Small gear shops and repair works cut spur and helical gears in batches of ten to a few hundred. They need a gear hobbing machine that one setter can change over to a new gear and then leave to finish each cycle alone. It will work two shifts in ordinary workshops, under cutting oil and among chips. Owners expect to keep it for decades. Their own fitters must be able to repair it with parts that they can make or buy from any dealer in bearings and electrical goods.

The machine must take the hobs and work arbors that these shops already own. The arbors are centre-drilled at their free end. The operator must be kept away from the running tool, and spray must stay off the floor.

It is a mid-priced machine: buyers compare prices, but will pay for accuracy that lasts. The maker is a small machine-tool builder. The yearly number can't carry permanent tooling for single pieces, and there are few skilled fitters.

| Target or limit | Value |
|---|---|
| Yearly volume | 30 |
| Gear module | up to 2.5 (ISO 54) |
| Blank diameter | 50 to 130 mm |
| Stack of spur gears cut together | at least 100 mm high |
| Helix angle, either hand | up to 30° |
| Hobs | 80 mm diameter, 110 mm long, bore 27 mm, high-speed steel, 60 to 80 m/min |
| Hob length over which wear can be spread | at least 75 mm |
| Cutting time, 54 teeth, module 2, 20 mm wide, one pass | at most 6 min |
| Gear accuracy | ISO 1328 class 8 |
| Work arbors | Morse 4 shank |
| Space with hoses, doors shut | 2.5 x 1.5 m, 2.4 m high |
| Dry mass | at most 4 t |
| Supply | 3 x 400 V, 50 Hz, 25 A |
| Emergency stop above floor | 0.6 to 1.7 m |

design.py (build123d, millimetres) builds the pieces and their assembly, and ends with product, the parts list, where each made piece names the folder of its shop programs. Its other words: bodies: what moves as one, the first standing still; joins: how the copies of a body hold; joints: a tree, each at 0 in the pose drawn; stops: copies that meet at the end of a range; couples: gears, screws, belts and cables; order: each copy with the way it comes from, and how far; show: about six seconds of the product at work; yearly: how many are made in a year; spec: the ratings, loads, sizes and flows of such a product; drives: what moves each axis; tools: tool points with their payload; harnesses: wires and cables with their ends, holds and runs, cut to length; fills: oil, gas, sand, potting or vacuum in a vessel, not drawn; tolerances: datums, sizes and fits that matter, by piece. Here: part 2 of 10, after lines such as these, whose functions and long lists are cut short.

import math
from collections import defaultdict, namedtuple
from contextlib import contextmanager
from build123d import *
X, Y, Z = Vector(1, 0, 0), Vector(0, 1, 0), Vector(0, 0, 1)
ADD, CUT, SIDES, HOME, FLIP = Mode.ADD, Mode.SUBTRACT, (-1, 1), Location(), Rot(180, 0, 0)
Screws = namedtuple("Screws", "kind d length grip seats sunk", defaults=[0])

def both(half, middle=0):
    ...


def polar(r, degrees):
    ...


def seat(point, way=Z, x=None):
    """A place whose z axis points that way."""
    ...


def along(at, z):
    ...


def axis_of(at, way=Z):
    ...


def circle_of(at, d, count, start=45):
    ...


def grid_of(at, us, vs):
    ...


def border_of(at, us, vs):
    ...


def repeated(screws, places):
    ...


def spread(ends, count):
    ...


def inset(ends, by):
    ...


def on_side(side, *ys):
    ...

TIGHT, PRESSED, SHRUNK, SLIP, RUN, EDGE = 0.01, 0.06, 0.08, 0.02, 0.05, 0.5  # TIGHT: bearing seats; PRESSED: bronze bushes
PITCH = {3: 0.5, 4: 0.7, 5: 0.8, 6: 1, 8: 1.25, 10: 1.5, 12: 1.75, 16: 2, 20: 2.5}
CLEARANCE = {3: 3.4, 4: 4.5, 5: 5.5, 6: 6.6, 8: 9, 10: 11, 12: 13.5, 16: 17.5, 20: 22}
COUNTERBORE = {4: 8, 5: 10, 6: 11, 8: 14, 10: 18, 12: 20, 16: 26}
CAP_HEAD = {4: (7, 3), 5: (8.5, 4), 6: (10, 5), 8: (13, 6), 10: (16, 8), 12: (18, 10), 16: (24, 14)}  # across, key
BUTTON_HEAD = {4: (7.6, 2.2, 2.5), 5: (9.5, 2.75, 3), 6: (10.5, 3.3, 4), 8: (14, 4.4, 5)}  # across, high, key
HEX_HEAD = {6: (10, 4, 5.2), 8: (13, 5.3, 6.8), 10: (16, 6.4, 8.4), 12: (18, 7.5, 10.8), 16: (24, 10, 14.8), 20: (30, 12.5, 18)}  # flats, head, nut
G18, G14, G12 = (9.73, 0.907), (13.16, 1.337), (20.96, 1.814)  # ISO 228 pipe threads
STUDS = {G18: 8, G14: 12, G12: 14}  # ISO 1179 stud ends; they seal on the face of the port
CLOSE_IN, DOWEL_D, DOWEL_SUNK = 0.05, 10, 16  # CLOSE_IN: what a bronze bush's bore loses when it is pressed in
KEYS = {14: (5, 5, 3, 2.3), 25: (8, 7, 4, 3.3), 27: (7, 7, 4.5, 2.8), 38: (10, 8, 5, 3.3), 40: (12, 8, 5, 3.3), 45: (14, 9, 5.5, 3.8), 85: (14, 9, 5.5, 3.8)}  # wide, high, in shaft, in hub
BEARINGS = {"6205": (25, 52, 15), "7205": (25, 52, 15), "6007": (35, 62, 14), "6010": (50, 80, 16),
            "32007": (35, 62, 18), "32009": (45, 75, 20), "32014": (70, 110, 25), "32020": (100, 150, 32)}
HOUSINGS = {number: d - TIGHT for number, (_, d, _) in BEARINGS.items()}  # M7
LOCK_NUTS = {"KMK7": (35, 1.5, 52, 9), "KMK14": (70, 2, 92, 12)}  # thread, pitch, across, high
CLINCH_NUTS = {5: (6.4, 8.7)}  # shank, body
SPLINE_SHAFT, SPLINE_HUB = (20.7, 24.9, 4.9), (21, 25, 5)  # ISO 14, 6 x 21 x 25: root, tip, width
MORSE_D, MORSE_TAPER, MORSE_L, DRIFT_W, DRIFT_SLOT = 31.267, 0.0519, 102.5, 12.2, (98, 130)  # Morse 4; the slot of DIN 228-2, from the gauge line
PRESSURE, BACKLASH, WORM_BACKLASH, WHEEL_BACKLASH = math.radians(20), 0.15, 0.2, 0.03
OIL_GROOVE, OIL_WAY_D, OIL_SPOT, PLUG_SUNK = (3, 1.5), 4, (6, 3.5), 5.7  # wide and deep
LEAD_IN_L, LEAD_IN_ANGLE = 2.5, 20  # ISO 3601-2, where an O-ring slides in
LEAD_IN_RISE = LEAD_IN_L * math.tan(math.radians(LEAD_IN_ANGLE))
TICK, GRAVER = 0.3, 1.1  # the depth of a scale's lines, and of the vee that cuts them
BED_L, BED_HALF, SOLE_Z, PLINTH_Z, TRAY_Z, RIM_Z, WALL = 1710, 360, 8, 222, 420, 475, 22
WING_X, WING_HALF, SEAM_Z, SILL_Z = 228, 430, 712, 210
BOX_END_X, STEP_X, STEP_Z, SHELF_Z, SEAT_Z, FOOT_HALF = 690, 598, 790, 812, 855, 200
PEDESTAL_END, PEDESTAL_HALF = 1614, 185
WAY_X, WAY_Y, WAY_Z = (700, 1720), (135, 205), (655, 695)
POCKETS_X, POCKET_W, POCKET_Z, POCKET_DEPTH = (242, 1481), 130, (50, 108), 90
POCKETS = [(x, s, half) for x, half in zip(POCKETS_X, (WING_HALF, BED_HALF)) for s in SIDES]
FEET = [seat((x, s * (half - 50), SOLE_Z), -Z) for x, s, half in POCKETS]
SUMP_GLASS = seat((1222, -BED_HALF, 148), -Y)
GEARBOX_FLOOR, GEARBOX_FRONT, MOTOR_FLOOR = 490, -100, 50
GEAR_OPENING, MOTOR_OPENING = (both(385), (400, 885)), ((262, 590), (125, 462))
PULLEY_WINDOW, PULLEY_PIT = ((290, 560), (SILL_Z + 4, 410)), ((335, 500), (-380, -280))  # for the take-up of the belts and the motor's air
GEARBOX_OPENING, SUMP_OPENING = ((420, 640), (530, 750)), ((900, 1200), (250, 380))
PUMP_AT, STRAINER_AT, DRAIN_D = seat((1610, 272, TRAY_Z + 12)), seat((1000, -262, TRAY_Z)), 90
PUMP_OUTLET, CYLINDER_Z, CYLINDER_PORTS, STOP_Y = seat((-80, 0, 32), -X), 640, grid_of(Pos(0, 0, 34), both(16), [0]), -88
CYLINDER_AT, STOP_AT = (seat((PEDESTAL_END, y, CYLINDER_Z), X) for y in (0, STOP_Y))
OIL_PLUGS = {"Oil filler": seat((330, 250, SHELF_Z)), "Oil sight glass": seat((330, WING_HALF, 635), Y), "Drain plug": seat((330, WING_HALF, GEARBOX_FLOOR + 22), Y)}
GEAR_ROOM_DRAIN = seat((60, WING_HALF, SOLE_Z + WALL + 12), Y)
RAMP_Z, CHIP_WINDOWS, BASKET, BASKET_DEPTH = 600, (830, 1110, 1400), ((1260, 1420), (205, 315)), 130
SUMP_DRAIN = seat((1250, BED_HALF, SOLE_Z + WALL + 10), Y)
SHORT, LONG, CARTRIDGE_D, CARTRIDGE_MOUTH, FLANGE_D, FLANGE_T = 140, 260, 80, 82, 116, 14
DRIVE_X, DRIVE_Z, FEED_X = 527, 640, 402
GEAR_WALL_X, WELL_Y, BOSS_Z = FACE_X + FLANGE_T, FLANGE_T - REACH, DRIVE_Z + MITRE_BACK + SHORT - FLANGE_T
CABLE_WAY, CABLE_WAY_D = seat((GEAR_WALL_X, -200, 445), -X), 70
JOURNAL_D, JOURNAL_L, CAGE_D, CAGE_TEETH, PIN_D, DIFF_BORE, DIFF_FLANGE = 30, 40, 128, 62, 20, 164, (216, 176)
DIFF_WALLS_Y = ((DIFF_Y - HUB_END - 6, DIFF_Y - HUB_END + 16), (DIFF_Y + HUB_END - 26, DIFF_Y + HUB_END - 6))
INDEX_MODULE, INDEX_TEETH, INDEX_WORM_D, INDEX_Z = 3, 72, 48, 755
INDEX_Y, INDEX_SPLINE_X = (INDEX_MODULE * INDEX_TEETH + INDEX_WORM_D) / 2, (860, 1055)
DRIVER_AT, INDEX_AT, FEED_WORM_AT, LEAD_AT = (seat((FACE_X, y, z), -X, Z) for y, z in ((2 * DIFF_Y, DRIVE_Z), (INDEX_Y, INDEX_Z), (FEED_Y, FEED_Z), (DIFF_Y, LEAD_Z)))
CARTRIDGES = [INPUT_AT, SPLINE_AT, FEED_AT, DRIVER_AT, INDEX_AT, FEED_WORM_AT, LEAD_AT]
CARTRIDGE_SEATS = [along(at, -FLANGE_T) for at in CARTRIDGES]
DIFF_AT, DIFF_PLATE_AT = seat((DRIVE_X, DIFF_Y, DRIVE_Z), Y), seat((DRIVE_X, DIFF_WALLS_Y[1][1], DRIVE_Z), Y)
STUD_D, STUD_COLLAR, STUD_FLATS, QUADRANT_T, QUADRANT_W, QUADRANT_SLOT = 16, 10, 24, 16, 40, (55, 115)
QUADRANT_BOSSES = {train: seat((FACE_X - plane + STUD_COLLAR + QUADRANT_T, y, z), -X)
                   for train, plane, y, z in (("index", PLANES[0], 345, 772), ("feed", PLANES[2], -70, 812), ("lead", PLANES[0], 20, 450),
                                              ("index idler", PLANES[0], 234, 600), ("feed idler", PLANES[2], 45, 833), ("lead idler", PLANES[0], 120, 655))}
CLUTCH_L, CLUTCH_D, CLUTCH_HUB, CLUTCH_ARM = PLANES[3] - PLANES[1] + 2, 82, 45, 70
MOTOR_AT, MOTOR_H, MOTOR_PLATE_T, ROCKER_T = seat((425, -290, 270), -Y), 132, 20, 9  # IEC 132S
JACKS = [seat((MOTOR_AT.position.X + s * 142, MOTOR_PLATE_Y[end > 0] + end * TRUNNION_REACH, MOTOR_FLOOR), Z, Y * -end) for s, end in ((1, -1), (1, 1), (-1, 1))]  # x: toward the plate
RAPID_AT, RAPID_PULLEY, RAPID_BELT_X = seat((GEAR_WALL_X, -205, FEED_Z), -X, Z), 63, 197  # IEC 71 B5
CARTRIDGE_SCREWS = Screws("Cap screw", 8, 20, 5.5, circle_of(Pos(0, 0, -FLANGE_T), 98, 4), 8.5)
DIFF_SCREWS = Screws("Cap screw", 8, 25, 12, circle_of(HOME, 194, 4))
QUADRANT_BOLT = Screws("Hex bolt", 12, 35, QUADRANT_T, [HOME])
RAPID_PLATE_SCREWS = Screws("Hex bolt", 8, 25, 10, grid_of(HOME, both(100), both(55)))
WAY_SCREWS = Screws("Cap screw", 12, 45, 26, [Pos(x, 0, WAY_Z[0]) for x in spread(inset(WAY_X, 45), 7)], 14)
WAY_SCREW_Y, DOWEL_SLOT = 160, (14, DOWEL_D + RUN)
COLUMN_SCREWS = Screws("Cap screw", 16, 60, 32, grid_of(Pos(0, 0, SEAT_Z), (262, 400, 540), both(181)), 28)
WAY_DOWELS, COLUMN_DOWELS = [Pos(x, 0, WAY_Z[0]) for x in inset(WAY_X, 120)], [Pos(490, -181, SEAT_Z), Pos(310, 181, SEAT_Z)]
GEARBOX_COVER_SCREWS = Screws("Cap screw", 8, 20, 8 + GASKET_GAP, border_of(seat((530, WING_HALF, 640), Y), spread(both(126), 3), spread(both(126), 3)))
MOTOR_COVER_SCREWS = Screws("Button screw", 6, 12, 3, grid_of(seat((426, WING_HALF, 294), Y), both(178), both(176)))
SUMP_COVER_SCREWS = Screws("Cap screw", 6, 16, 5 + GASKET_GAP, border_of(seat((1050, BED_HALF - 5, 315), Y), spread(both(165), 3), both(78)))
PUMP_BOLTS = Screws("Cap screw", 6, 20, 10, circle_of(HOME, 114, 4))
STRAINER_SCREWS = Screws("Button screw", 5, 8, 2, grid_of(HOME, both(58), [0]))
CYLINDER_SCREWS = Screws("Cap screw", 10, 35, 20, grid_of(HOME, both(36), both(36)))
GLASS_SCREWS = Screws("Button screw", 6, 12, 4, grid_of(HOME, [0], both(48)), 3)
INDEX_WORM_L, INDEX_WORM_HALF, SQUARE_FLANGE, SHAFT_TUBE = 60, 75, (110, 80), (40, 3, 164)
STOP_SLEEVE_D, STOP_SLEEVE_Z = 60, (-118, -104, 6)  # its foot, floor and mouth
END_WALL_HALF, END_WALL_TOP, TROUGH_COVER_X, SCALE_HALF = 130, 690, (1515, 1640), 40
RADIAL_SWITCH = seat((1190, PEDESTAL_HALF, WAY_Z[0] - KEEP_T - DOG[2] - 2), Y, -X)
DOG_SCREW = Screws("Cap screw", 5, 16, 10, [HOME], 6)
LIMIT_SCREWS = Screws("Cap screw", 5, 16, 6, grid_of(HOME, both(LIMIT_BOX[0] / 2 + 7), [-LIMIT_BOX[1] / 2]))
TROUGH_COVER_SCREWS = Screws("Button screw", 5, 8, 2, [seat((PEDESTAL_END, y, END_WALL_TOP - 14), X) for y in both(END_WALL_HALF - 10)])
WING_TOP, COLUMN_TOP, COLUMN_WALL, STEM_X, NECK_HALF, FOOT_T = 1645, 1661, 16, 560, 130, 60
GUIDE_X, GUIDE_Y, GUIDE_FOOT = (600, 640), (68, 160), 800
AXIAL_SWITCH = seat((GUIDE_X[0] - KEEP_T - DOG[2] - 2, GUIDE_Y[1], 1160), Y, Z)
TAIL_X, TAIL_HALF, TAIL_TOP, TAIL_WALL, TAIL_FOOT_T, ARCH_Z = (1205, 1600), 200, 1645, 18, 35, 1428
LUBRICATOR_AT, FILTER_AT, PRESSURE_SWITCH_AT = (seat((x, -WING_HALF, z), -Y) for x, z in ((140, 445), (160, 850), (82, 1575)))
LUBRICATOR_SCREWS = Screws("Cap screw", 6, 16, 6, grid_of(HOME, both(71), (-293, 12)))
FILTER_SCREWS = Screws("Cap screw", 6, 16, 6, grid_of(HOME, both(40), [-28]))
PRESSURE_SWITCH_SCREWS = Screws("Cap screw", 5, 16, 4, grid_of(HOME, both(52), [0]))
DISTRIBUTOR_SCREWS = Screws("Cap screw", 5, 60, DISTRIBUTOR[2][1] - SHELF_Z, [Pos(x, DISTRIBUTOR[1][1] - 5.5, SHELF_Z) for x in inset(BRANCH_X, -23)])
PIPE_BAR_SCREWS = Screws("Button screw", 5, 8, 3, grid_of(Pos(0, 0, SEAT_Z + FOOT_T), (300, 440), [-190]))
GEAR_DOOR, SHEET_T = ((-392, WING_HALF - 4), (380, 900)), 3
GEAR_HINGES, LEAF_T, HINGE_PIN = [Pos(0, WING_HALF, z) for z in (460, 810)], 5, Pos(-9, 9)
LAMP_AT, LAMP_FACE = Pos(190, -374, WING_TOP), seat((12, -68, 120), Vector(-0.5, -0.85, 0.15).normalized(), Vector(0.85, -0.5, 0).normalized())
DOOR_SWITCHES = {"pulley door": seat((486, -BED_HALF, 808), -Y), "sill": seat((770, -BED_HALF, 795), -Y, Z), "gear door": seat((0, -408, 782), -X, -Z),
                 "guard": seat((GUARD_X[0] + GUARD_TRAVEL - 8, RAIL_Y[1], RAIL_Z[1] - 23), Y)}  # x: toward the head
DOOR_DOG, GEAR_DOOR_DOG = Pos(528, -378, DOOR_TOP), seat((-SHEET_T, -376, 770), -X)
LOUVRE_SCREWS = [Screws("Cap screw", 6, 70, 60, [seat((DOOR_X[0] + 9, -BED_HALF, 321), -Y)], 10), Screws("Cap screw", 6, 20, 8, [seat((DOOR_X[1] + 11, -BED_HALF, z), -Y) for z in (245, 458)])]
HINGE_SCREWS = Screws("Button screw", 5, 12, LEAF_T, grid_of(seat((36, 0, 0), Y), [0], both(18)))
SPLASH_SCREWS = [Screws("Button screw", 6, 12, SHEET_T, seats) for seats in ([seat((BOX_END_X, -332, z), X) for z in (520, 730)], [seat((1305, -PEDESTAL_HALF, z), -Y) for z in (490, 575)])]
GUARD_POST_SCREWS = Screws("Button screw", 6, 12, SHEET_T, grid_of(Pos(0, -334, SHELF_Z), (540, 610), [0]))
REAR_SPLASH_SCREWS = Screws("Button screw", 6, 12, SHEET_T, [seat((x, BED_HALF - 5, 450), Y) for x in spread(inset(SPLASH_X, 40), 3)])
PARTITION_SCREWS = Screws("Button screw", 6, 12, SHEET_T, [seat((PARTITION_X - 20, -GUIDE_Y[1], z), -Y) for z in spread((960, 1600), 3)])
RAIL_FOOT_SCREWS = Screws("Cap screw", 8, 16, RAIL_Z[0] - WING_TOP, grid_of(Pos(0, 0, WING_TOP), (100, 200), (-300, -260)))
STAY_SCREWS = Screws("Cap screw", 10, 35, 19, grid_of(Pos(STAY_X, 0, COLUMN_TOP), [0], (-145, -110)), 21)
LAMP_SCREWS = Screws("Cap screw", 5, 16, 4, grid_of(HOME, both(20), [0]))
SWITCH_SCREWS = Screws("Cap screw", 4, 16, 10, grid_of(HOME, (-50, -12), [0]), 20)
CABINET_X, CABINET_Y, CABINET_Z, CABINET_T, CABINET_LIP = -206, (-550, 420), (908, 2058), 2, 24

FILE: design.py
SEAL_T = 2
CABINET_HINGES = [Pos(CABINET_X - SEAL_T, CABINET_Y[1], z) for z in (1080, 1880)]
CABINET_LATCHES = {f"{name} cabinet latch": seat((CABINET_X - SEAL_T - SHEET_T, -492, z), -X, -Y) for name, z in (("lower", 1050), ("upper", 1900))}
# The mounting plate's z points to the door, its x to the front and its y up
BOARD_AT, BOARD, STANDOFF_L = seat((-21, 0, 0), -X, -Y), (both(335), (1120, 1960)), 16
ROWS_Z, DUCTS_Z, ROW_HALF, MODULE, DUCT, DUCT_U = (1885, 1705, 1515, 1330, 1160), (1800, 1610, 1420, 1240), 280, 45, (40, 60), 301
DIN_RAIL, TRANSFORMER_HALF, TRANSFORMER_AT, EARTH_AT = (35, 7.5), 48, Pos(-5.5 * MODULE, ROWS_Z[0] + 15), Pos(-315, DUCTS_Z[3] - 60)
ROW_SEATS, DUCT_SEATS = ([Pos(0, z) for z in heights] for heights in (ROWS_Z, DUCTS_Z))
RISER_DUCT_AT, RISER_DUCT_HALF = Pos(DUCT_U, sum(BOARD[1]) / 2) * Rot(0, 0, 90), 400
# Rail-mounted gear: wide, high, deep
GEAR_SIZES = {"Motor breaker": (44, 90, 80), "Circuit breaker": (36, 84, 70), "Power supply": (86, 92, 110), "Contactor": (44, 80, 86), "Safety relay": (44, 94, 112),
              "Control relay": (27, 76, 70), "Terminal block": (44, 50, 48), "Terminal strip": (134, 50, 48), "Earth bar": (62, 50, 48)}
# What stands on each rail, from the front; a name in small letters is the terminal block of that cable
ROWS = [{"lamp": 0, "guard": 1, "valve line": 2, "tail motor line": 3, "pendant": 5, "axial": 7, "shift motor": 8},
        {"Q1": 0, "Q2": 1, "Q3": 2, "Q4": 3, "Q5": 4, "G1": 7, "F3": 9, "F2": 10, "F1": 11},
        {"K1": 0, "K2": 1, "K3": 2, "K4": 3, "K5": 4, "K12": 5, "K0": 7, "K11": 9},
        {"K6": 1, "K7": 3, "K8": 4, "K9": 7, "K10": 8, "XE": 10},
        {"main motor": 0, "rapid motor": 1, "clutch": 2, "oil pressure": 3, "lubricator": 4, "pulley door": 5, "sill": 6, "gear door": 7, "supply": 9, "radial": 10, "coolant pump": 11}]
ARM_AT, ARM_TUBE, ARM_SUNK, ARM_Z = Pos(325, -110, COLUMN_TOP), (55, 4, 85), 80, 1835
PENDANT_AT = seat((394, -640, 1451), Vector(polar(1, -46)), Vector(polar(1, 44)))
PENDANT, PENDANT_Z, PENDANT_WALL, LID_T, PAD_T, PENDANT_COLLAR = (296, 336), (-70, 75), 10, 12, 4, (68, 96, 32)
PENDANT_TOP = PENDANT_AT * seat((0, PENDANT[1] / 2 + PAD_T, 0), Y)
ARM_WAY = [along(ARM_AT, -ARM_SUNK).position, *(Vector(at.position.X, at.position.Y, ARM_Z) for at in (ARM_AT, PENDANT_TOP)), along(PENDANT_TOP, 2).position]
CONTROLS = {tag: (kind, Pos((k % 4 - 1.5) * 49, (2 - k // 4) * 58, PENDANT_Z[1] + LID_T)) for k, (tag, kind) in enumerate((
    ("H1", "Red lamp"), ("H2", "Amber lamp"), ("H3", "Red lamp"), ("H4", "Blue lamp"),  # no oil, hydraulics, hob, coolant
    ("H5", "Green lamp"), ("H6", "Blue lamp"), ("H7", "White lamp"), ("S1", "Steel button"),  # ready, feed, power, reset
    ("S2", "Steel button"), ("S3", "Selector"), ("S4", "Green button"), ("S5", "Steel button"),  # hydraulics on, coolant, hob on, hydraulics off
    ("S0", "Emergency stop"), ("S6", "Green button"), ("spare", "Blank"), ("S7", "Selector"),  # cycle, shift
    ("S8", "Steel button"), ("S9", "Steel button"), ("S10", "Red button"), ("S11", "Steel button")))}  # up, down, hob off, saddle back
LAMP_SWITCH_AT, BLOCK_DEPTH, CAST_STOCK = Pos(0, -146, PENDANT_Z[1] + LID_T), 42, 3
BEAM_AT, BEAM_SIDE, BEAM_ENDS, EXTENSION, STRAPS_X = seat((0, -85, 2013), X), 50, (8, 867), ((130, 1437), 8), (175, 700)
STIFFENER, STIFFENER_Z, STIFFENER_PITCH = (30, 10), (1560, 2050), 84  # they lead the beam's load down to the column
JUNCTION_AT, JUNCTION = seat((TAIL_X[1], 0, 1369), X), (260, 256, 116)
JUNCTION_SEAL = (10, 6, 4)  # wide, thick, squeezed to
SOCKET_AT, VALVE_GLAND = JUNCTION_AT * seat((-85, JUNCTION[1] / 2, 48), Y), seat((TAIL_X[1], -70, 1150), X)
EARTH_POSTS = {"Column": seat((0, 365, 1180), -X, -Y), "Tail column": JUNCTION_AT * Pos(-100, -20)}  # each bonds a box and its casting
DOOR_BONDS = {"PE4": seat((-150, CABINET_Y[1] - CABINET_T, 1500), -Y, -X), "PE5": seat((CABINET_X - SEAL_T, 360, 1300), X)}  # in the shell and on its door
THIN, THICK, WIDE, HOSE_D = 8, 13, 22, 28  # cables, across
GLANDS, GLAND_L, SOCKET_L = {THIN: (16, 1.5), THICK: (25, 1.5), WIDE: (32, 1.5)}, 22, 12
CABLE_D = defaultdict(lambda: THIN, {**dict.fromkeys(("supply", "main motor", "pendant", "valve line"), THICK), "tail motor line": WIDE, "coolant hose": HOSE_D})
# Glands by cable: in the cabinet's shell, in its floor, and through its back into the column
SHELL_GLANDS = {"oil pressure": seat((0, -470, 978), X), "lubricator": seat((0, -526, 934), X), "pulley door": seat((0, -470, 934), X), "sill": seat((0, -498, 934), X),
                "lamp": seat((0, -374, 1680), X), "guard": seat((0, -374, 1760), X), "axial": seat((0, 375, 1680), X), "shift motor": seat((0, 375, 1730), X),
                "radial": seat((-70, CABINET_Y[1], 1010), Y), "coolant pump": seat((-70, CABINET_Y[1], 960), Y), "supply": seat((-120, CABINET_Y[1], 985), Y)}
FLOOR_GLANDS = {"gear door": seat((-15, -408, CABINET_Z[0]), -Z)}
COLUMN_GLANDS = {name: seat((0, y, z), -X) for name, y, z in (("main motor", -250, 990), ("rapid motor", -205, 990), ("clutch", -160, 990), ("pendant", -378, 1500))}
BEAM_GLANDS = {"tail motor line": along(BEAM_AT, BEAM_ENDS[1] + 8), "valve line": BEAM_AT * seat((0, -BEAM_SIDE / 2 - SOCKET_L, BEAM_ENDS[1] - 30), -Y)}
FLANGE_GLANDS = {cable: BEAM_AT * Pos(u, u) * FLIP for cable, u in zip(BEAM_GLANDS, (9, -9))}
JUNCTION_GLANDS = {name: seat((u, s * JUNCTION[1] / 2, z), Y * s) for name, u, s, z in (("valve line", 0, 1, 35), ("tail motor", 60, 1, 85), ("valve", -70, -1, 70))}
# Clips by cable: what carries it, and its place, with x along the cable
CLIPS = {"main motor": [("Bed", seat((GEAR_WALL_X, -345, 620), -X, Z))], "rapid motor": [("Bed", seat((GEAR_WALL_X, -302, 620), -X, -Z))],
         "lubricator": [("Bed", seat((30, -WING_HALF, 610), -Y, -Z))],
         "pendant": [("Cabinet shell", seat((-CABINET_T, -420, 1820), -X, -Z))],
         "sill": [("Guard post", seat((605, -BED_HALF, 845), -Y))],
         "way oil hose": [("Bed", seat((BOX_END_X, y, 712), X)) for y in both(230)],
         "guard": [("Column", seat((150, -200, WING_TOP)))],
         "axial": [("Column", seat((170, 300, WING_TOP))), ("Column", seat((330, GUIDE_Y[1], 1350), Y, -Z))],
         "shift motor": [("Column", seat((170, 350, WING_TOP))), ("Column", seat((440, GUIDE_Y[1], 1625), Y))],
         "radial": [("Column", seat((150, WING_HALF, 900), Y)), ("Bed", seat((620, WING_HALF, 95), Y)), ("Bed", seat((1180, BED_HALF, 190), Y))],
         "coolant pump": [("Column", seat((110, WING_HALF, 850), Y, -Z)), ("Bed", seat((620, WING_HALF, 60), Y)), ("Bed", seat((1280, BED_HALF, 150), Y))],
         "coolant hose": [("Bed", seat((1310, BED_HALF - 5, 450), Y)), ("Bed", seat((BOX_END_X, 395, 640), X, Z)), ("Column", seat((WING_X, 395, 1400), X, Z))]}

CABINET_SCREWS = Screws("Hex bolt", 10, 30, CABINET_T, [seat((0, y, z), -X) for y in both(360) for z in (960, 1570)])
BOARD_SCREWS = Screws("Button screw", 6, 12, SHEET_T, grid_of(Pos(0, 0, -SHEET_T), *(inset(ends, 10) for ends in BOARD)))
RAIL_SCREWS = Screws("Button screw", 4, 6, 1, grid_of(HOME, both(ROW_HALF - 6), [0]))
SHORT_RAIL_SCREWS = RAIL_SCREWS._replace(seats=grid_of(ROW_SEATS[0], (-145, ROW_HALF - 6), [0]))
DUCT_SCREWS = RAIL_SCREWS._replace(grip=1.5)
TRANSFORMER_SCREWS = Screws("Button screw", 5, 8, 3, grid_of(HOME, both(56), both(30)))
EARTH_SCREW, BOND_SCREW = Screws("Button screw", 5, 8, 2, [EARTH_AT]), Screws("Button screw", 6, 12, 2, [Pos(0, 0, STANDOFF_L)])
ARM_SCREWS = Screws("Set screw", 8, 35, 35 - (GUIDE_Y[1] + ARM_AT.position.Y - ARM_TUBE[0] / 2), [seat((ARM_AT.position.X, -GUIDE_Y[1], COLUMN_TOP - z), -Y) for z in (20, 60)])
COLLAR_SCREWS = Screws("Cap screw", 6, 20, 8, circle_of(HOME, 82, 4))
LID_SCREWS = Screws("Cap screw", 4, 16, 7.5, border_of(Pos(0, 0, PENDANT_Z[1]), *(spread(both(size / 2 - 6.5), 5) for size in PENDANT)))
BEAM_BOLTS = Screws("Cap screw", 8, 20, CABINET_T + STIFFENER[1], grid_of(BEAM_AT * FLIP, both(STIFFENER_PITCH / 2), both(20)))
STIFFENER_BOLTS = Screws("Hex bolt", 8, 25, BEAM_BOLTS.grip, [seat((0, y, 1600), -X) for y in both(STIFFENER_PITCH / 2, BEAM_AT.position.Y)])
STRAP_BOLTS = Screws("Hex bolt", 10, 90, BEAM_SIDE + EXTENSION[1] + 16, grid_of(HOME, [0], both(36)))
JUNCTION_SCREWS = Screws("Button screw", 6, 12, CABINET_T, grid_of(HOME, both(105), both(100)))
JUNCTION_LID_SCREWS = Screws("Button screw", 5, 8, CABINET_T, [seat((u, s * JUNCTION[1] / 2, JUNCTION[2] - 8), Y * s) for s in SIDES for u in both(100)])
VALVE_TERMINAL_SCREWS = Screws("Cap screw", 4, 16, CABINET_T + 8, grid_of(HOME, both(20), [0]))


def clip_screw(d):
    return Screws("Button screw", 5, 8, 2, [Pos(0, d / 2 + 9)])


# What else is screwed to bed and column, and to each sheet
FITTINGS = {"Bed": [*LOUVRE_SCREWS, *SPLASH_SCREWS, GUARD_POST_SCREWS, REAR_SPLASH_SCREWS, DISTRIBUTOR_SCREWS, TROUGH_COVER_SCREWS, repeated(HINGE_SCREWS, GEAR_HINGES[:1]),
                    repeated(LUBRICATOR_SCREWS, [LUBRICATOR_AT]), repeated(SWITCH_SCREWS, [DOOR_SWITCHES["pulley door"]]), repeated(LIMIT_SCREWS, [RADIAL_SWITCH])],
            "Column": [RAIL_FOOT_SCREWS, STAY_SCREWS, PARTITION_SCREWS, PIPE_BAR_SCREWS, repeated(HINGE_SCREWS, GEAR_HINGES[1:]), repeated(FILTER_SCREWS, [FILTER_AT]),
                       repeated(PRESSURE_SWITCH_SCREWS, [PRESSURE_SWITCH_AT]), repeated(LAMP_SCREWS, [LAMP_AT]), repeated(SWITCH_SCREWS, [DOOR_SWITCHES["gear door"]]),
                       repeated(LIMIT_SCREWS, [AXIAL_SWITCH])],
            "Mounting plate": [repeated(RAIL_SCREWS, ROW_SEATS[1:]), SHORT_RAIL_SCREWS, repeated(DUCT_SCREWS, [*DUCT_SEATS, RISER_DUCT_AT]), repeated(TRANSFORMER_SCREWS, [TRANSFORMER_AT]), EARTH_SCREW],
            "Gear door": [repeated(DOG_SCREW, [GEAR_DOOR_DOG])], "Front splash guard": [repeated(SWITCH_SCREWS, [DOOR_SWITCHES["sill"]])],
            "Guard post": [], "Cabinet shell": [repeated(HINGE_SCREWS, CABINET_HINGES)], "Junction box": [JUNCTION_LID_SCREWS]}
for cable, clips in CLIPS.items():
    for carrier, clip_at in clips:
        FITTINGS[carrier].append(repeated(clip_screw(CABLE_D[cable]), [clip_at]))


# -------------------- features
# What the machines have to cut is noted as each piece is built.
Hole = namedtuple("Hole", "at d depth fit thread pitch length pointed", defaults=[False, 0, 0, 0, False])
Profile = namedtuple("Profile", "at points mode")
Cut = namedtuple("Cut", "axis points span")
Slot = namedtuple("Slot", "at length width depth")
Keyway = namedtuple("Keyway", "d width depth z")
Splines = namedtuple("Splines", "z hub")
Teeth = namedtuple("Teeth", "module count z")
Worm = namedtuple("Worm", "module d length z")
Throat = namedtuple("Throat", "centres r z")
features = []


def oblong(u, v, r=0):
    return [(a, b, r) if r else (a, b) for a, b in ((u[0], v[0]), (u[1], v[0]), (u[1], v[1]), (u[0], v[1]))]


def mirrored(half):
    """Corners of an outline that is symmetric about its first axis."""
    return [*half, *((p[0], -p[1], *p[2:]) for p in reversed(half))]


def outline(points):
    """A sketch from its corners; a third number rounds that corner."""
    corners = [Vector(p[:2]) for p in points]
    if sum(a.cross(b).Z for a, b in zip(corners, corners[1:] + corners[:1])) < 0:
        return outline(points[::-1])
    bends = []
    for before, corner, after, point in zip(corners[-1:] + corners, corners, corners[1:] + corners[:1], points):
        a, b = (before - corner).normalized(), (after - corner).normalized()
        half, r = math.radians(a.get_angle(b) / 2), sum(point[2:])
        bends.append([corner + a * r / math.tan(half), corner + (a + b).normalized() * (r / math.sin(half) - r), corner + b * r / math.tan(half)] if r else [corner])
    edges = []
    for bend, following in zip(bends, bends[1:] + bends[:1]):
        edges += [Edge.make_three_point_arc(*bend)] if len(bend) > 1 else []
        edges += [Edge.make_line(bend[-1], following[0])] if (bend[-1] - following[0]).length > 1e-6 else []
    return Face(Wire(edges))


def plane_across(axis, at):
    """Sketches across X are drawn in y and z, across Y in x and z, across Z in x and y."""
    return Plane.YZ.offset(at) if axis is X else Plane.XZ.offset(-at) if axis is Y else Plane.XY.offset(at)


def prism(axis, points, span, mode=ADD):
    extrude(plane_across(axis, min(span)) * outline(points), max(span) - min(span), dir=axis, mode=mode)


def block(x, y, z, mode=ADD, r=0):
    prism(Z, oblong(x, y, r), z, mode)


def mill_off(axis, points, span):
    features.append(Cut(axis, points, span))
    prism(axis, points, span, CUT)


def room(x, y, z, r=10):
    """A hollow in a casting, rounded along all its edges; the fillets meet in mitres, as the strips in its pattern do."""
    with BuildPart(mode=Mode.PRIVATE) as hollow:
        block(x, y, z)
        fillet(hollow.edges().filter_by(Axis.Z, reverse=True), r)
        block(x, y, z, Mode.INTERSECT, r)
    add(hollow.part, mode=CUT)


def rounds(seats, d, z, mode=ADD):
    with Locations(*(along(at, sum(z) / 2) for at in seats)):
        Cylinder(d / 2, abs(z[1] - z[0]), mode=mode)


def disc(d, z, mode=ADD):
    rounds([HOME], d, z, mode)


def hexagon(flats, z, mode=ADD):
    prism(Z, [polar(flats / math.sqrt(3), 60 * k) for k in range(6)], z, mode)


def turned(points, at=HOME, mode=ADD):
    """Revolves corners (r, z) about the z axis of a place."""
    features.append(Profile(at, points, mode))
    revolve(at * (Plane.XZ * outline(points)), Axis(at.position, axis_of(at)), mode=mode)


def stepped(start, *steps, edge=EDGE):
    """A turned piece from its steps (diameter, z at which it ends); outer corners are chamfered."""
    sizes, points, z = [0, *(d for d, _ in steps), 0], [(0, start)], start
    for before, (d, end), after in zip(sizes, steps, sizes[2:]):
        points += [(d / 2 - edge, z), (d / 2, z + edge)] if d - before > 3 * edge else [(d / 2, z)]
        points += [(d / 2, end - edge), (d / 2 - edge, end)] if d - after > 3 * edge else [(d / 2, end)]
        z = end
    turned([*points, (0, z)])


def bored(start, *steps, edge=EDGE):
    """A bore right through, from its steps; both mouths are chamfered."""
    points, z = [], start
    for d, end in steps:
        points += [(d / 2, z), (d / 2, end)]
        z = end
    first, last = points[0][0], points[-1][0]
    turned([(0, start), (first + edge, start), (first, start + edge), *points[1:-1], (last, z - edge), (last + edge, z), (0, z)], mode=CUT)


def drill(seats, d, depth, fit=False):
    features.extend(Hole(at, d, depth, fit) for at in seats)
    rounds(seats, d, (-depth, 0), CUT)


def drill_blind(seats, d, depth):
    """Holes that end in the drill's point."""
    features.extend(Hole(at, d, depth, pointed=True) for at in seats)
    tool = Solid.revolve((Plane.XZ * outline([(0, 0), (d / 2, 0), (d / 2, -depth), (0, -depth - 0.3 * d)])).face(), 360, Axis.Z)
    add([at * tool for at in seats], mode=CUT)


def bore(seats, d, depth):
    drill(seats, d, depth, True)


def thread_forms(seats, size, length, through=False):
    """Tapped holes; size is a metric coarse diameter, or diameter and pitch. Blind ones are drilled two pitches deeper."""
    d, pitch = size if isinstance(size, tuple) else (size, PITCH[size])
    core = round(d - pitch, 1) if d - pitch <= 13 else round(2 * (d - pitch)) / 2
    depth = length if through else length + 2 * pitch
    features.extend(Hole(at, core, depth, False, d, pitch, length) for at in seats)
    floor = [(0, -length)] if through else [(core / 2, -length), (core / 2, -depth), (0, -depth - 0.3 * core)]
    tool = Solid.revolve((Plane.XZ * outline([(0, 0), (d / 2, 0), (d / 2, -length), *floor])).face(), 360, Axis.Z)
    return [at * tool for at in seats]


def thread(seats, size, length, through=False):
    add(thread_forms(seats, size, length, through), mode=CUT)


def ports(seats, size):
    thread(seats, size, STUDS[size] + math.ceil(1.5 * size[1]))


def tap(patterns, at=HOME, through=0):
    """The tapped holes of a pattern, or of a list of them; through: the thickness, where they pass right through."""
    forms = []
    for screws in [patterns] if isinstance(patterns, Screws) else patterns:
        length = through or math.ceil(screws.length - screws.grip + 1.5 * PITCH[screws.d])
        forms += thread_forms([at * s for s in screws.seats], screws.d, length, bool(through))
    add(forms, mode=CUT)


def clear(screws, at=HOME):
    """The clearance holes and counterbores of a pattern."""
    if screws.sunk:
        drill([along(at * s, screws.grip + screws.sunk) for s in screws.seats], COUNTERBORE[screws.d], screws.sunk)
    drill([along(at * s, screws.grip) for s in screws.seats], CLEARANCE[screws.d], screws.grip)


def clinch_holes(patterns, t):
    for screws in patterns:
        drill(screws.seats, CLINCH_NUTS[screws.d][0], t)


def slots(seats, length, width, depth):
    """Round-ended slots that rise from their floors."""
    features.extend(Slot(at, length, width, depth) for at in seats)
    with BuildSketch(*(Plane(at) for at in seats), mode=Mode.PRIVATE) as sketch:
        SlotOverall(length, width)
    extrude(sketch.sketch, depth, mode=CUT)


def oil_groove(corners, way):
    """It zigzags over a sliding face, and is sunk that way."""
    width, depth = OIL_GROOVE
    legs = [(Vector(a), Vector(b) - Vector(a)) for a, b in zip(corners, corners[1:])]
    slots([seat(start + leg / 2, way, leg.normalized()) for start, leg in legs], legs[0][1].length + width, width, depth)


def slanted_oil_way(mouth, end):
    """Its drill starts on a spot face that lies square to it."""
    way, (d, sunk) = Vector(mouth) - Vector(end), OIL_SPOT
    at = seat(mouth, way.normalized(), way.cross(X).normalized())
    drill([along(at, sunk)], d, 2 * sunk)
    drill_blind([along(at, -sunk)], OIL_WAY_D, round(way.length) + 1 - sunk)


def lead_in(at, d):
    """The cone at the mouth of a bore, over which an O-ring slides in."""
    turned([(0, 0), (d / 2 + LEAD_IN_RISE, 0), (d / 2, -LEAD_IN_L), (0, -LEAD_IN_L)], at, CUT)


def ring_chamfers(seats):
    """Where the portal bores a cartridge's seat, a countersink leads its O-ring in"""
    with Locations(*seats):
        Cone(0, CARTRIDGE_MOUTH / 2, CARTRIDGE_MOUTH / 2, align=(Align.CENTER, Align.CENTER, Align.MAX), mode=CUT)


def ticks(axis, marks):
    """The V-shaped lines of a scale; each mark is a point of the surface across the axis, the way out of the metal there, and its span along the axis."""
    lines = []
    for point, out, span in marks:
        corners = [tuple(Vector(point) + Vector(out) * high + Z.cross(Vector(out)) * aside)[:2] for high, aside in ((-TICK, 0), (GRAVER - TICK, -GRAVER), (GRAVER - TICK, GRAVER))]
        features.append(Cut(axis, corners, span))
        with BuildPart(mode=Mode.PRIVATE) as line:
            prism(axis, corners, span)
        lines.append(line.part)
    add(lines, mode=CUT)


def key_floor(d, z):
    return seat((d / 2 - KEYS[d][2], 0, z), X, Z)


def keyseat(d, z, length):
    slots([key_floor(d, z)], length, KEYS[d][0], KEYS[d][2] + 0.5)


def keyway(d, z):
    width, _, _, depth = KEYS[d]
    features.append(Keyway(d, width, depth, z))
    block((0, d / 2 + depth), both(width / 2), z, CUT)


def spline_section(hub):
    root, tip, width = SPLINE_HUB if hub else SPLINE_SHAFT
    with BuildSketch(mode=Mode.PRIVATE) as sketch:
        for angle in (0, 60, 120):
            Rectangle(2 * tip, width, rotation=angle)
        Circle(tip / 2, mode=Mode.INTERSECT)
        Circle(root / 2)
    return sketch.sketch.face()


def splines(z, hub=False):
    features.append(Splines(z, hub))
    if not hub:
        disc(SPLINE_HUB[1] + 1, z, CUT)
    extrude(Pos(0, 0, z[0]) * spline_section(hub), z[1] - z[0], dir=Z, mode=CUT if hub else ADD)


def morse(z, way, length=MORSE_L, before=0, mode=CUT):
    """A Morse 4 taper whose gauge line lies at z; it narrows that way along z."""
    ends = [((MORSE_D - MORSE_TAPER * s) / 2, z + way * s) for s in (-before, length)]
    turned([(0, ends[0][1]), *ends, (0, ends[1][1])], mode=mode)


def drift_slot(z, way, d):
    """Right through a socket of diameter d, for the wedge that drives the shank out"""
    slots([seat(Z * sum(z) / 2 - way * d / 2, way, Z)], z[1] - z[0], DRIFT_W, d)


def flank(module, count, backlash):
    """Radius and half the tooth's angle at the root, then at three points of the involute."""
    pitch = module * count / 2
    base, root, tip = pitch * math.cos(PRESSURE), pitch - 1.25 * module, pitch + module
    involute = lambda r: math.sqrt(r * r / base / base - 1) - math.acos(base / r)
    half = lambda r: math.degrees((math.pi * module / 2 - backlash) / 2 / pitch + involute(pitch) - involute(r))
    low = max(base + 0.05, pitch - 0.9 * module)
    return [(root, half(low) + math.degrees(0.2 * module / root)), *((r, half(r)) for r in (low, (3 * low + 2 * tip) / 5, tip))]


def teeth(module, count, z):
    """A spur gear with a tooth on +x."""
    features.append(Teeth(module, count, z))
    side, step = flank(module, count, BACKLASH), 360 / count
    edges = []
    for k in range(count):
        up, down = ([Vector(*polar(r, k * step + s * a), z[0]) for r, a in side] for s in SIDES)
        onward = Vector(*polar(side[0][0], (k + 1) * step - side[0][1]), z[0])
        edges += [Edge.make_line(*up[:2]), Edge.make_three_point_arc(*up[1:]), Edge.make_line(up[3], down[3]),
                  Edge.make_three_point_arc(*down[:0:-1]), Edge.make_line(down[1], down[0]), Edge.make_line(down[0], onward)]
    extrude(Face(Wire(edges)), z[1] - z[0], dir=Z)


def gap_wire(module, count, backlash):
    """The gap between two teeth, on +x and open beyond their tips."""
    low, high = ([Vector(polar(r, s * (180 / count - a))) for r, a in flank(module, count, backlash)] for s in SIDES)
    mouth = [low[3], low[3] + X * 2, high[3] + X * 2, high[3]]
    root = [high[1], high[0], low[0], low[1]]
    return Wire([Edge.make_three_point_arc(*low[1:]), *(Edge.make_line(a, b) for a, b in zip(mouth, mouth[1:])),
                 Edge.make_three_point_arc(*high[:0:-1]), *(Edge.make_line(a, b) for a, b in zip(root, root[1:]))])


def lead_angle(module, d):
    return math.degrees(math.atan(module / d))


def worm(module, d, length, z):
    """Cuts a single right-handed thread into a blank whose middle lies at z; there its gap faces +x."""
    features.append(Worm(module, d, length, z))
    lead = math.pi * module
    half = lambda r: lead / 4 + WORM_BACKLASH / 2 + (r - d / 2) * math.tan(PRESSURE)
    section = Plane.XZ * outline(mirrored([(r, half(r)) for r in (d / 2 - 1.25 * module, d / 2 + 1.2 * module)]))
    turn = Solid.sweep(section.face(), Wire([Edge.make_helix(lead, lead, d / 2)]), is_frenet=True)
    turns = math.ceil(length / 2 / lead + 0.4)
    for k in range(-turns, turns):
        add(Pos(0, 0, z + k * lead) * turn, mode=CUT)


def wheel_flank(module, count, d, side, off, lead, angle, half):
    """Points, from root to tip, of the flank that a worm generates on its wheel's tooth on +x, in a plane that lies off the wheel's middle."""
    centres, rolling, root = (module * count + d) / 2, lead * count / 2 / math.pi, d / 2 - 1.25 * module
    points = []
    for high in spread((math.sqrt((d / 2 + 1.25 * module) ** 2 - off ** 2), root - module / 2), 5):
        r = math.hypot(high, off)
        rack = side * (half - WHEEL_BACKLASH / 2 + (r - root) * math.tan(angle)) + lead * math.atan2(off, high) / 2 / math.pi
        slope = side * math.tan(angle) * high / r - lead * off / r ** 2 / 2 / math.pi
        contact = Vector(centres - high, (centres - high - rolling) / slope, off)
        points += [p.rotate(Axis.Z, math.degrees((rack - p.Y) / rolling)) for p in ([contact] if points else [contact - Y * contact.Y - X * EDGE / 5, contact])]
    return points


def worm_wheel(module, count, d, z, worm_flank=None):
    """A throated wheel with a tooth on +x; its teeth wrap round a right-handed worm of diameter d, and bear on it along lines."""
    plain_flank = math.pi * module, PRESSURE, module * (math.pi / 4 - 1.25 * math.tan(PRESSURE))
    throat, sections = Throat((module * count + d) / 2, d / 2 - module, sum(z) / 2), []
    stepped(z[0], (module * (count + 3), z[1]))
    features.append(throat)
    with Locations(Z * throat.z):
        Torus(throat.centres, throat.r, mode=CUT)
    for off in spread(both(z[1] - throat.z + EDGE), 7):
        a, b = ([p.rotate(Axis.Z, (s < 0) * 360 / count) + Z * throat.z for p in wheel_flank(module, count, d, s, off, *(worm_flank(s) if worm_flank else plain_flank))] for s in SIDES)
        flanks = [Edge.make_spline(points, parameters=range(5)) for points in (a[1:], b[:0:-1])]
        sections.append(Wire([flanks[0], Edge.make_line(a[-1], b[-1]), flanks[1], *(Edge.make_line(p, q) for p, q in ((b[1], b[0]), (b[0], a[0]), (a[0], a[1])))]))
    gap = Solid.make_loft(sections)
    add([gap.rotate(Axis.Z, k * 360 / count) for k in range(count)], mode=CUT)


def folded(axis, points, t, span):
    """Sheet that is bent at the corners of a line, with an inside radius of its thickness; it lies to the left of the line."""
    line = [Vector(p) for p in points]
    lefts = [Z.cross((b - a).normalized()) for a, b in zip(line, line[1:])]
    near, far = [], []
    for p, a, b in zip(line, lefts[:1] + lefts, lefts + lefts[-1:]):
        q, turn = p + (a + b) * t / (1 + a.dot(b)), a.cross(b).Z
        radii = ((), ()) if abs(turn) < 1e-6 else ((2 * t,), (t,))[::1 if turn > 0 else -1]
        near.append((p.X, p.Y, *radii[0]))
        far.append((q.X, q.Y, *radii[1]))
    prism(axis, near + far[::-1], span)


def tube(corners, d, wall, radius):
    with BuildLine(mode=Mode.PRIVATE) as path:
        FilletPolyline(*corners, radius=radius)
    with BuildSketch(Plane(corners[0], z_dir=Vector(corners[1]) - Vector(corners[0])), mode=Mode.PRIVATE) as section:
        Circle(d / 2)
        if wall:
            Circle(d / 2 - wall, mode=CUT)
    sweep(section.sketch, path.wire())


# -------------------- pieces of general use
def ring(hole, d, length, edge=EDGE):
    with BuildPart() as part:
        stepped(0, (d, length), edge=edge)
        if hole:
            bored(0, (hole, length), edge=edge)
    return part.part


def sleeve(hole, d, length):
    with BuildPart() as part:
        disc(d, (0, length))
        if hole:
            disc(hole, (0, length), CUT)
    return part.part


def plate(axis, points, span, *patterns, opening=None):
    """A flat piece with the clearance holes of its screws."""
    with BuildPart() as part:
        prism(axis, points, span)
        if opening:
            prism(axis, opening, span, CUT)
        for screws in patterns:
            clear(screws)
    return part.part


def cover(screws, margin, span=None, opening=None):
    """A cover or gasket on a rear face, reaching by a margin past its screws."""
    xs, ys, zs = zip(*(s.position for s in screws.seats))
    edge = oblong((min(xs) - margin, max(xs) + margin), (min(zs) - margin, max(zs) + margin), margin)
    with BuildPart() as part:
        prism(Y, edge, [ys[0] + y for y in span or (0, screws.grip)])
        if opening:
            prism(Y, oblong(*opening, 15), (ys[0], ys[0] + screws.grip), CUT)
        clear(screws)
    return part.part


def make_screw(kind, d, length):
    with BuildPart() as part:
        turned([(0, 0), (d / 2, 0), (d / 2, 0.6 - length), (d / 2 - 0.6, -length), (0, -length)])
        if kind == "Cap screw":
            across, key = CAP_HEAD[d]
            turned([(0, 0), (across / 2, 0), (across / 2, 0.9 * d), (across / 2 - 0.1 * d, d), (0, d)])
            hexagon(key, (0.45 * d, d), CUT)
        elif kind == "Button screw":
            across, high, key = BUTTON_HEAD[d]
            turned([(0, 0), (across / 2, 0), (across / 2, 0.6 * high, 0.5 * high), (0.6 * key, high), (0, high)])
            hexagon(key, (0.4 * high, high), CUT)
        elif kind == "Hex bolt":
            hexagon(HEX_HEAD[d][0], (0, HEX_HEAD[d][1]))
        else:
            hexagon(d / 2, (-0.5 * d, 0), CUT)
    return part.part


def make_nut(d, flats=None, high=None):
    with BuildPart() as part:
        hexagon(flats or HEX_HEAD[d][0], (0, high or HEX_HEAD[d][2]))
        disc(d, (0, d), CUT)
    return part.part


def make_clinch_nut(d):
    shank, body = CLINCH_NUTS[d]
    with BuildPart() as part:
        disc(shank, (-0.9, 0))
        disc(body, (0, 2))
        disc(d, (-0.9, 2), CUT)
    return part.part


def make_stop_nut():
    with BuildPart() as part:
        disc(12, (0, 1))
        hexagon(8, (0, 5.5))
        disc(7, (0, 7))
        disc(5, (0, 7), CUT)
    return part.part


def make_swivel_nut():
    flats, _, high = HEX_HEAD[16]
    with BuildPart() as part:
        disc(34, (0, ROCKER_T))
        hexagon(flats, (ROCKER_T, ROCKER_T + high))
        disc(16, (0, ROCKER_T + high), CUT)
        disc(19, (0, ROCKER_T), CUT)
    return part.part


def make_grommet(hole, wall):
    with BuildPart() as part:
        stepped(-wall, (hole + 0.4, 0), (hole + 6, 2))
        bored(-wall, (hole - 7, 2), edge=1.5)
    return part.part


def make_lock_nut(size):
    d, _, across, high = LOCK_NUTS[size]
    with BuildPart() as part:
        stepped(0, (across - 10, 1.5), (across, high))
        disc(d, (0, high), CUT)
        with PolarLocations(across / 2, 4):
            Box(5, 6, 2 * high, mode=CUT)
    return part.part


def make_race(number, outer):
    hole, d, width = BEARINGS[number]
    track = hole + 0.32 * (d - hole)
    return ring(track + 0.1, d, width, 0.3) if outer else ring(hole, track, width, 0.3)


def make_key(d, length):
    with BuildPart() as part:
        with BuildSketch():
            SlotOverall(length, KEYS[d][0])
        extrude(amount=KEYS[d][1])
    return part.part


def make_lip_seal(shaft, d, width):
    with BuildPart() as part:
        turned([(shaft / 2 + 1, 0), (d / 2, 0), (d / 2, width), (shaft / 2 + 1, width), (shaft / 2, width / 2 + 0.5), (shaft / 2, width / 2 - 0.5)])
    return part.part


def make_o_ring(hole, cord):
    with BuildPart() as part:
        Torus((hole + cord) / 2, cord / 2)
    return part.part


def make_plug(size, flats, high, passage=0):
    """A screw plug, sight glass or straight fitting."""
    with BuildPart() as part:
        disc(size[0], (-STUDS[size], 0))
        hexagon(flats, (0, min(high, 7)))
        disc(flats - 2, (0, high))
        if passage:
            disc(passage, (-STUDS[size], high), CUT)
    return part.part

# -------------------- bed
def bed_casting():
    """The tall part holds change gears, gearbox, motors and belt well; the low part is the coolant sump under the ways."""
    inner_x, rear = (GEAR_WALL_X + WALL, BOX_END_X - WALL), WING_HALF - WALL
    low_end = lambda by, start: mirrored([(start, BED_HALF - by), (BED_L - by, BED_HALF - by, 70 - by)])
    with BuildPart() as part:
        prism(Z, low_end(0, STEP_X), (SOLE_Z, PLINTH_Z))
        chamfer(part.edges().group_by(Axis.Z)[-1], 4)
        prism(Z, low_end(5, STEP_X), (PLINTH_Z, RIM_Z))
        prism(Z, low_end(20, BOX_END_X - WALL), (TRAY_Z, RIM_Z), CUT)
        fillet(part.edges().group_by(Axis.Z)[-1], 5)
        # Pedestal of the ways, with an end wall for cylinder and depth stop, and a corbel under the end of each way
        prism(Z, mirrored([(STEP_X, PEDESTAL_HALF), (PEDESTAL_END, PEDESTAL_HALF, 15)]), (TRAY_Z, WAY_Z[0]))
        prism(Y, [(PEDESTAL_END - 28, CYLINDER_Z), (PEDESTAL_END, CYLINDER_Z), (PEDESTAL_END, END_WALL_TOP - 3), (PEDESTAL_END - 3, END_WALL_TOP), (PEDESTAL_END - 28, END_WALL_TOP)], both(END_WALL_HALF))
        for s in SIDES:
            prism(Y, [(PEDESTAL_END - 20, 545), (PEDESTAL_END, 545), (BED_L - 10, 565), (BED_L - 10, WAY_Z[0]), (PEDESTAL_END - 20, WAY_Z[0])],
                  on_side(s, WAY_Y[0], PEDESTAL_HALF))
        # Tall part
        block((0, BOX_END_X - 12), both(WING_HALF), (SOLE_Z, SILL_Z), r=20)
        prism(Z, [(0, -WING_HALF, 20), (WING_X, -WING_HALF, 8), (WING_X, WING_HALF), (0, WING_HALF, 20)], (SILL_Z, SEAM_Z))
        block((GEAR_WALL_X, BOX_END_X), (WELL_Y + WALL, WING_HALF), (SOLE_Z, STEP_Z))
        block((GEAR_WALL_X, STEP_X), (WELL_Y, WING_HALF), (STEP_Z - WALL, SHELF_Z))
        block((GEAR_WALL_X, STEP_X), both(FOOT_HALF), (SHELF_Z, SEAT_Z))
        prism(Y, [(GEAR_WALL_X, SOLE_Z), (BOX_END_X, SOLE_Z), (BOX_END_X, SHELF_Z, 55), (GEAR_WALL_X, SHELF_Z)], (-BED_HALF, WELL_Y + WALL))
        # Its rooms
        block((WALL, GEAR_WALL_X), both(rear), (SOLE_Z + WALL, SEAM_Z), CUT, 10)
        prism(X, oblong(*GEAR_OPENING, 20), (0, WALL), CUT)
        room(inner_x, (WELL_Y + WALL, rear), (MOTOR_FLOOR, GEARBOX_FLOOR - WALL))
        room((POCKETS_X[0] + POCKET_W / 2 + WALL, inner_x[1] - 12), (-rear, WELL_Y + 2 * WALL), (MOTOR_FLOOR - 15, SILL_Z - WALL))
        room((inner_x[0] + 12, POCKETS_X[0] + POCKET_W), (1 - rear, WELL_Y + 2 * WALL), (POCKET_Z[1] + WALL, SILL_Z - WALL - 1))
        room((inner_x[0], DRIVE_X - 70), (WELL_Y + 16, GEARBOX_FRONT - 18), (GEARBOX_FLOOR - 90, SHELF_Z - WALL))
        room(inner_x, (WELL_Y + WALL + 1, GEARBOX_FRONT - 19), (GEARBOX_FLOOR - 90, STEP_Z - 18))
        room(inner_x, (GEARBOX_FRONT, rear), (GEARBOX_FLOOR, STEP_Z - 18))
        room((inner_x[0], STEP_X - WALL), (70, rear), (DRIVE_Z, SHELF_Z - WALL))
        room((inner_x[0], STEP_X - WALL), (70, FOOT_HALF - 40), (DRIVE_Z, SEAT_Z - WALL))
        prism(Y, oblong(inset(inner_x, 6), (SILL_Z + 4, SHELF_Z - 18), 30), (8 - BED_HALF, WELL_Y), CUT)
        prism(Y, oblong((inner_x[0] + 14, inner_x[1] - 24), (SILL_Z + 4, SHELF_Z - 38), 20), (-BED_HALF, 8 - BED_HALF), CUT)
        prism(Y, oblong(*PULLEY_WINDOW, 30), (WELL_Y, WELL_Y + WALL), CUT)
        block(*PULLEY_PIT, (SILL_Z - WALL - 15, PULLEY_WINDOW[1][0]), CUT, 10)
        rounds([RAPID_AT], 170, (-WALL - 12, 0), CUT)
        rounds([CABLE_WAY], CABLE_WAY_D, (-WALL - 5, 0), CUT)
        for opening in (MOTOR_OPENING, GEARBOX_OPENING):
            prism(Y, oblong(*opening, 15), (rear - 12, WING_HALF), CUT)
        # Bosses and bearing walls
        rounds(CARTRIDGE_SEATS[3:], 122, (-80, 0))
        rounds(CARTRIDGE_SEATS[:1], 122, (WELL_Y - GEARBOX_FRONT, 0))
        for y in DIFF_WALLS_Y:
            block((DRIVE_X - 102, inner_x[1] + 5), y, (GEARBOX_FLOOR - 5, DRIVE_Z + 102))
        rounds([seat((BOX_END_X, INDEX_Y, INDEX_Z), X)], 66, (-40, 0))
        for at in QUADRANT_BOSSES.values():
            rounds([at], QUADRANT_W, (at.position.X - GEAR_WALL_X - 1, 0))
        # Sump with its ribs, the trough between the ways, and the lifting pockets
        for x in ((BOX_END_X, 1130), (1150, BED_L - 32)):
            for y in ((27 - BED_HALF, -PEDESTAL_HALF), both(PEDESTAL_HALF - 20), (PEDESTAL_HALF, BED_HALF - 27)):
                room(x, y, (SOLE_Z + WALL, TRAY_Z - 20), 30)
            prism(Y, oblong(inset(x, 90), (SOLE_Z + WALL + 4, 300), 40), both(PEDESTAL_HALF + 32), CUT)
        prism(X, oblong(both(110), (SOLE_Z + WALL + 4, 300), 40), (1095, 1185), CUT)
        room((BOX_END_X, PEDESTAL_END - 28), both(PEDESTAL_HALF - WALL), (TRAY_Z, WAY_Z[0] - 45))
        block((BOX_END_X, PEDESTAL_END - 28), both(WAY_Y[0]), (WAY_Z[0] - 60, WAY_Z[0]), CUT, 10)
        side = PEDESTAL_HALF - WALL
        prism(X, [(-side, TRAY_Z), (side, TRAY_Z), (-side, RAMP_Z)], (BOX_END_X, PEDESTAL_END - 28))
        for x in ((BOX_END_X + 2, 1128), (1152, PEDESTAL_END - 28)):
            prism(X, [(-side, 340), (120, 340), (120, TRAY_Z + 3), (-side, RAMP_Z - 21, 10)], x, CUT)
        for x in CHIP_WINDOWS:
            prism(Y, oblong(both(115, x), (TRAY_Z, TRAY_Z + 80), 12), (side - 14, PEDESTAL_HALF), CUT)
        block(*BASKET, (TRAY_Z - 45, TRAY_Z), CUT, 10)
        prism(Y, oblong(*SUMP_OPENING, 15), (BED_HALF - 60, BED_HALF), CUT)
        rounds([PUMP_AT], 130, (-20, 0))
        rounds([PUMP_AT, STRAINER_AT], DRAIN_D, (-45, 0), CUT)
        for x, s, half in POCKETS:
            block(both(POCKET_W / 2 + 16, x), on_side(s, half - POCKET_DEPTH - 16, half - 5), (SOLE_Z, POCKET_Z[1] + 16))
            prism(Y, oblong(both(POCKET_W / 2, x), POCKET_Z, 12), on_side(s, half - POCKET_DEPTH, half), CUT)
    return part.part


def make_bed(casting=None):
    with BuildPart() as part:
        add(casting or bed_casting())
        bore([along(at, SEAT_Z - BOSS_Z) for at in CARTRIDGE_SEATS[1:3]], FLANGE_D + 4, SEAT_Z - BOSS_Z)
        bore(CARTRIDGE_SEATS[:1], CARTRIDGE_D, GEARBOX_FRONT - WELL_Y + 1)
        bore(CARTRIDGE_SEATS[1:], CARTRIDGE_D, 82)
        ring_chamfers(CARTRIDGE_SEATS)
        bore([DIFF_PLATE_AT], DIFF_BORE, 21)
        front = seat((DRIVE_X, DIFF_WALLS_Y[0][1], DRIVE_Z), Y)
        bore([front], HOUSINGS["6010"], BEARINGS["6010"][2])
        bore([front], BEARINGS["6010"][1] - 2, 23)
        bore([seat((BOX_END_X, INDEX_Y, INDEX_Z), X)], SHAFT_TUBE[0] + 2 * RUN, 30)
        bore([seat((BOX_END_X, INDEX_Y, INDEX_Z), X)], 30, 120)
        bore([CYLINDER_AT], 72, 29)
        bore([STOP_AT], STOP_SLEEVE_D, 29)
        bore([*COLUMN_DOWELS, *(Pos(0, y) * at for y in both(WAY_SCREW_Y) for at in WAY_DOWELS)], DOWEL_D, DOWEL_SUNK)
        bore([FEED_WORM_AT * Pos(CLUTCH_ARM, 0, -FLANGE_T)], 8, 16)
        thread(FEET, 20, POCKET_Z[0] - SOLE_Z, True)
        thread([*OIL_PLUGS.values(), GEAR_ROOM_DRAIN], G12, WALL, True)
        ports([SUMP_DRAIN], G12)
        drill([SUMP_DRAIN], 18, 55)
        drill(grid_of(SUMP_GLASS, [0], both(30)), 6, 28)
        thread([along(at, SOLE_Z - MOTOR_FLOOR) * FLIP for at in JACKS], 16, MOTOR_FLOOR - SOLE_Z, True)
        placed = ((CARTRIDGE_SCREWS, CARTRIDGES), (QUADRANT_BOLT, QUADRANT_BOSSES.values()), (WAY_SCREWS, grid_of(HOME, [0], both(WAY_SCREW_Y))), (DIFF_SCREWS, [DIFF_PLATE_AT]),
                  (PUMP_BOLTS, [PUMP_AT]), (STRAINER_SCREWS, [STRAINER_AT]), (CYLINDER_SCREWS, [CYLINDER_AT]), (GLASS_SCREWS, [SUMP_GLASS]))
        tap([*(repeated(*pattern) for pattern in placed), COLUMN_SCREWS, GEARBOX_COVER_SCREWS, MOTOR_COVER_SCREWS, SUMP_COVER_SCREWS, *FITTINGS["Bed"]])
        tap(RAPID_PLATE_SCREWS, RAPID_AT, WALL + 3)
    return part.part


def make_way():
    """Its screws stand off the middle, over the pedestal's wall; the front one is turned end for end."""
    (hole, slot), depth = (at * FLIP for at in WAY_DOWELS), DOWEL_SUNK + 4
    with BuildPart() as part:
        block(WAY_X, [y - WAY_SCREW_Y for y in WAY_Y], WAY_Z)
        chamfer(part.edges().filter_by(Axis.X), 1)
        clear(WAY_SCREWS)
        bore([hole], DOWEL_D, depth)
        slots([along(slot, -depth)], *DOWEL_SLOT, depth)  # the second dowel holds it only sideways
    return part.part


def make_levelling_pad():
    with BuildPart() as part:
        stepped(0, (68, SOLE_Z - 1))
        drill([Pos(0, 0, SOLE_Z - 1)], 20.5, 2)
    return part.part


def make_strainer():
    with BuildPart() as part:
        block(both(68), both(55), (0, STRAINER_SCREWS.grip), r=10)
        rounds([Pos(x, y) for x in range(-36, 37, 9) for y in range(-36, 37, 9) if math.hypot(x, y) < DRAIN_D / 2 - 4], 5, (0, STRAINER_SCREWS.grip), CUT)
        clear(STRAINER_SCREWS)
    return part.part
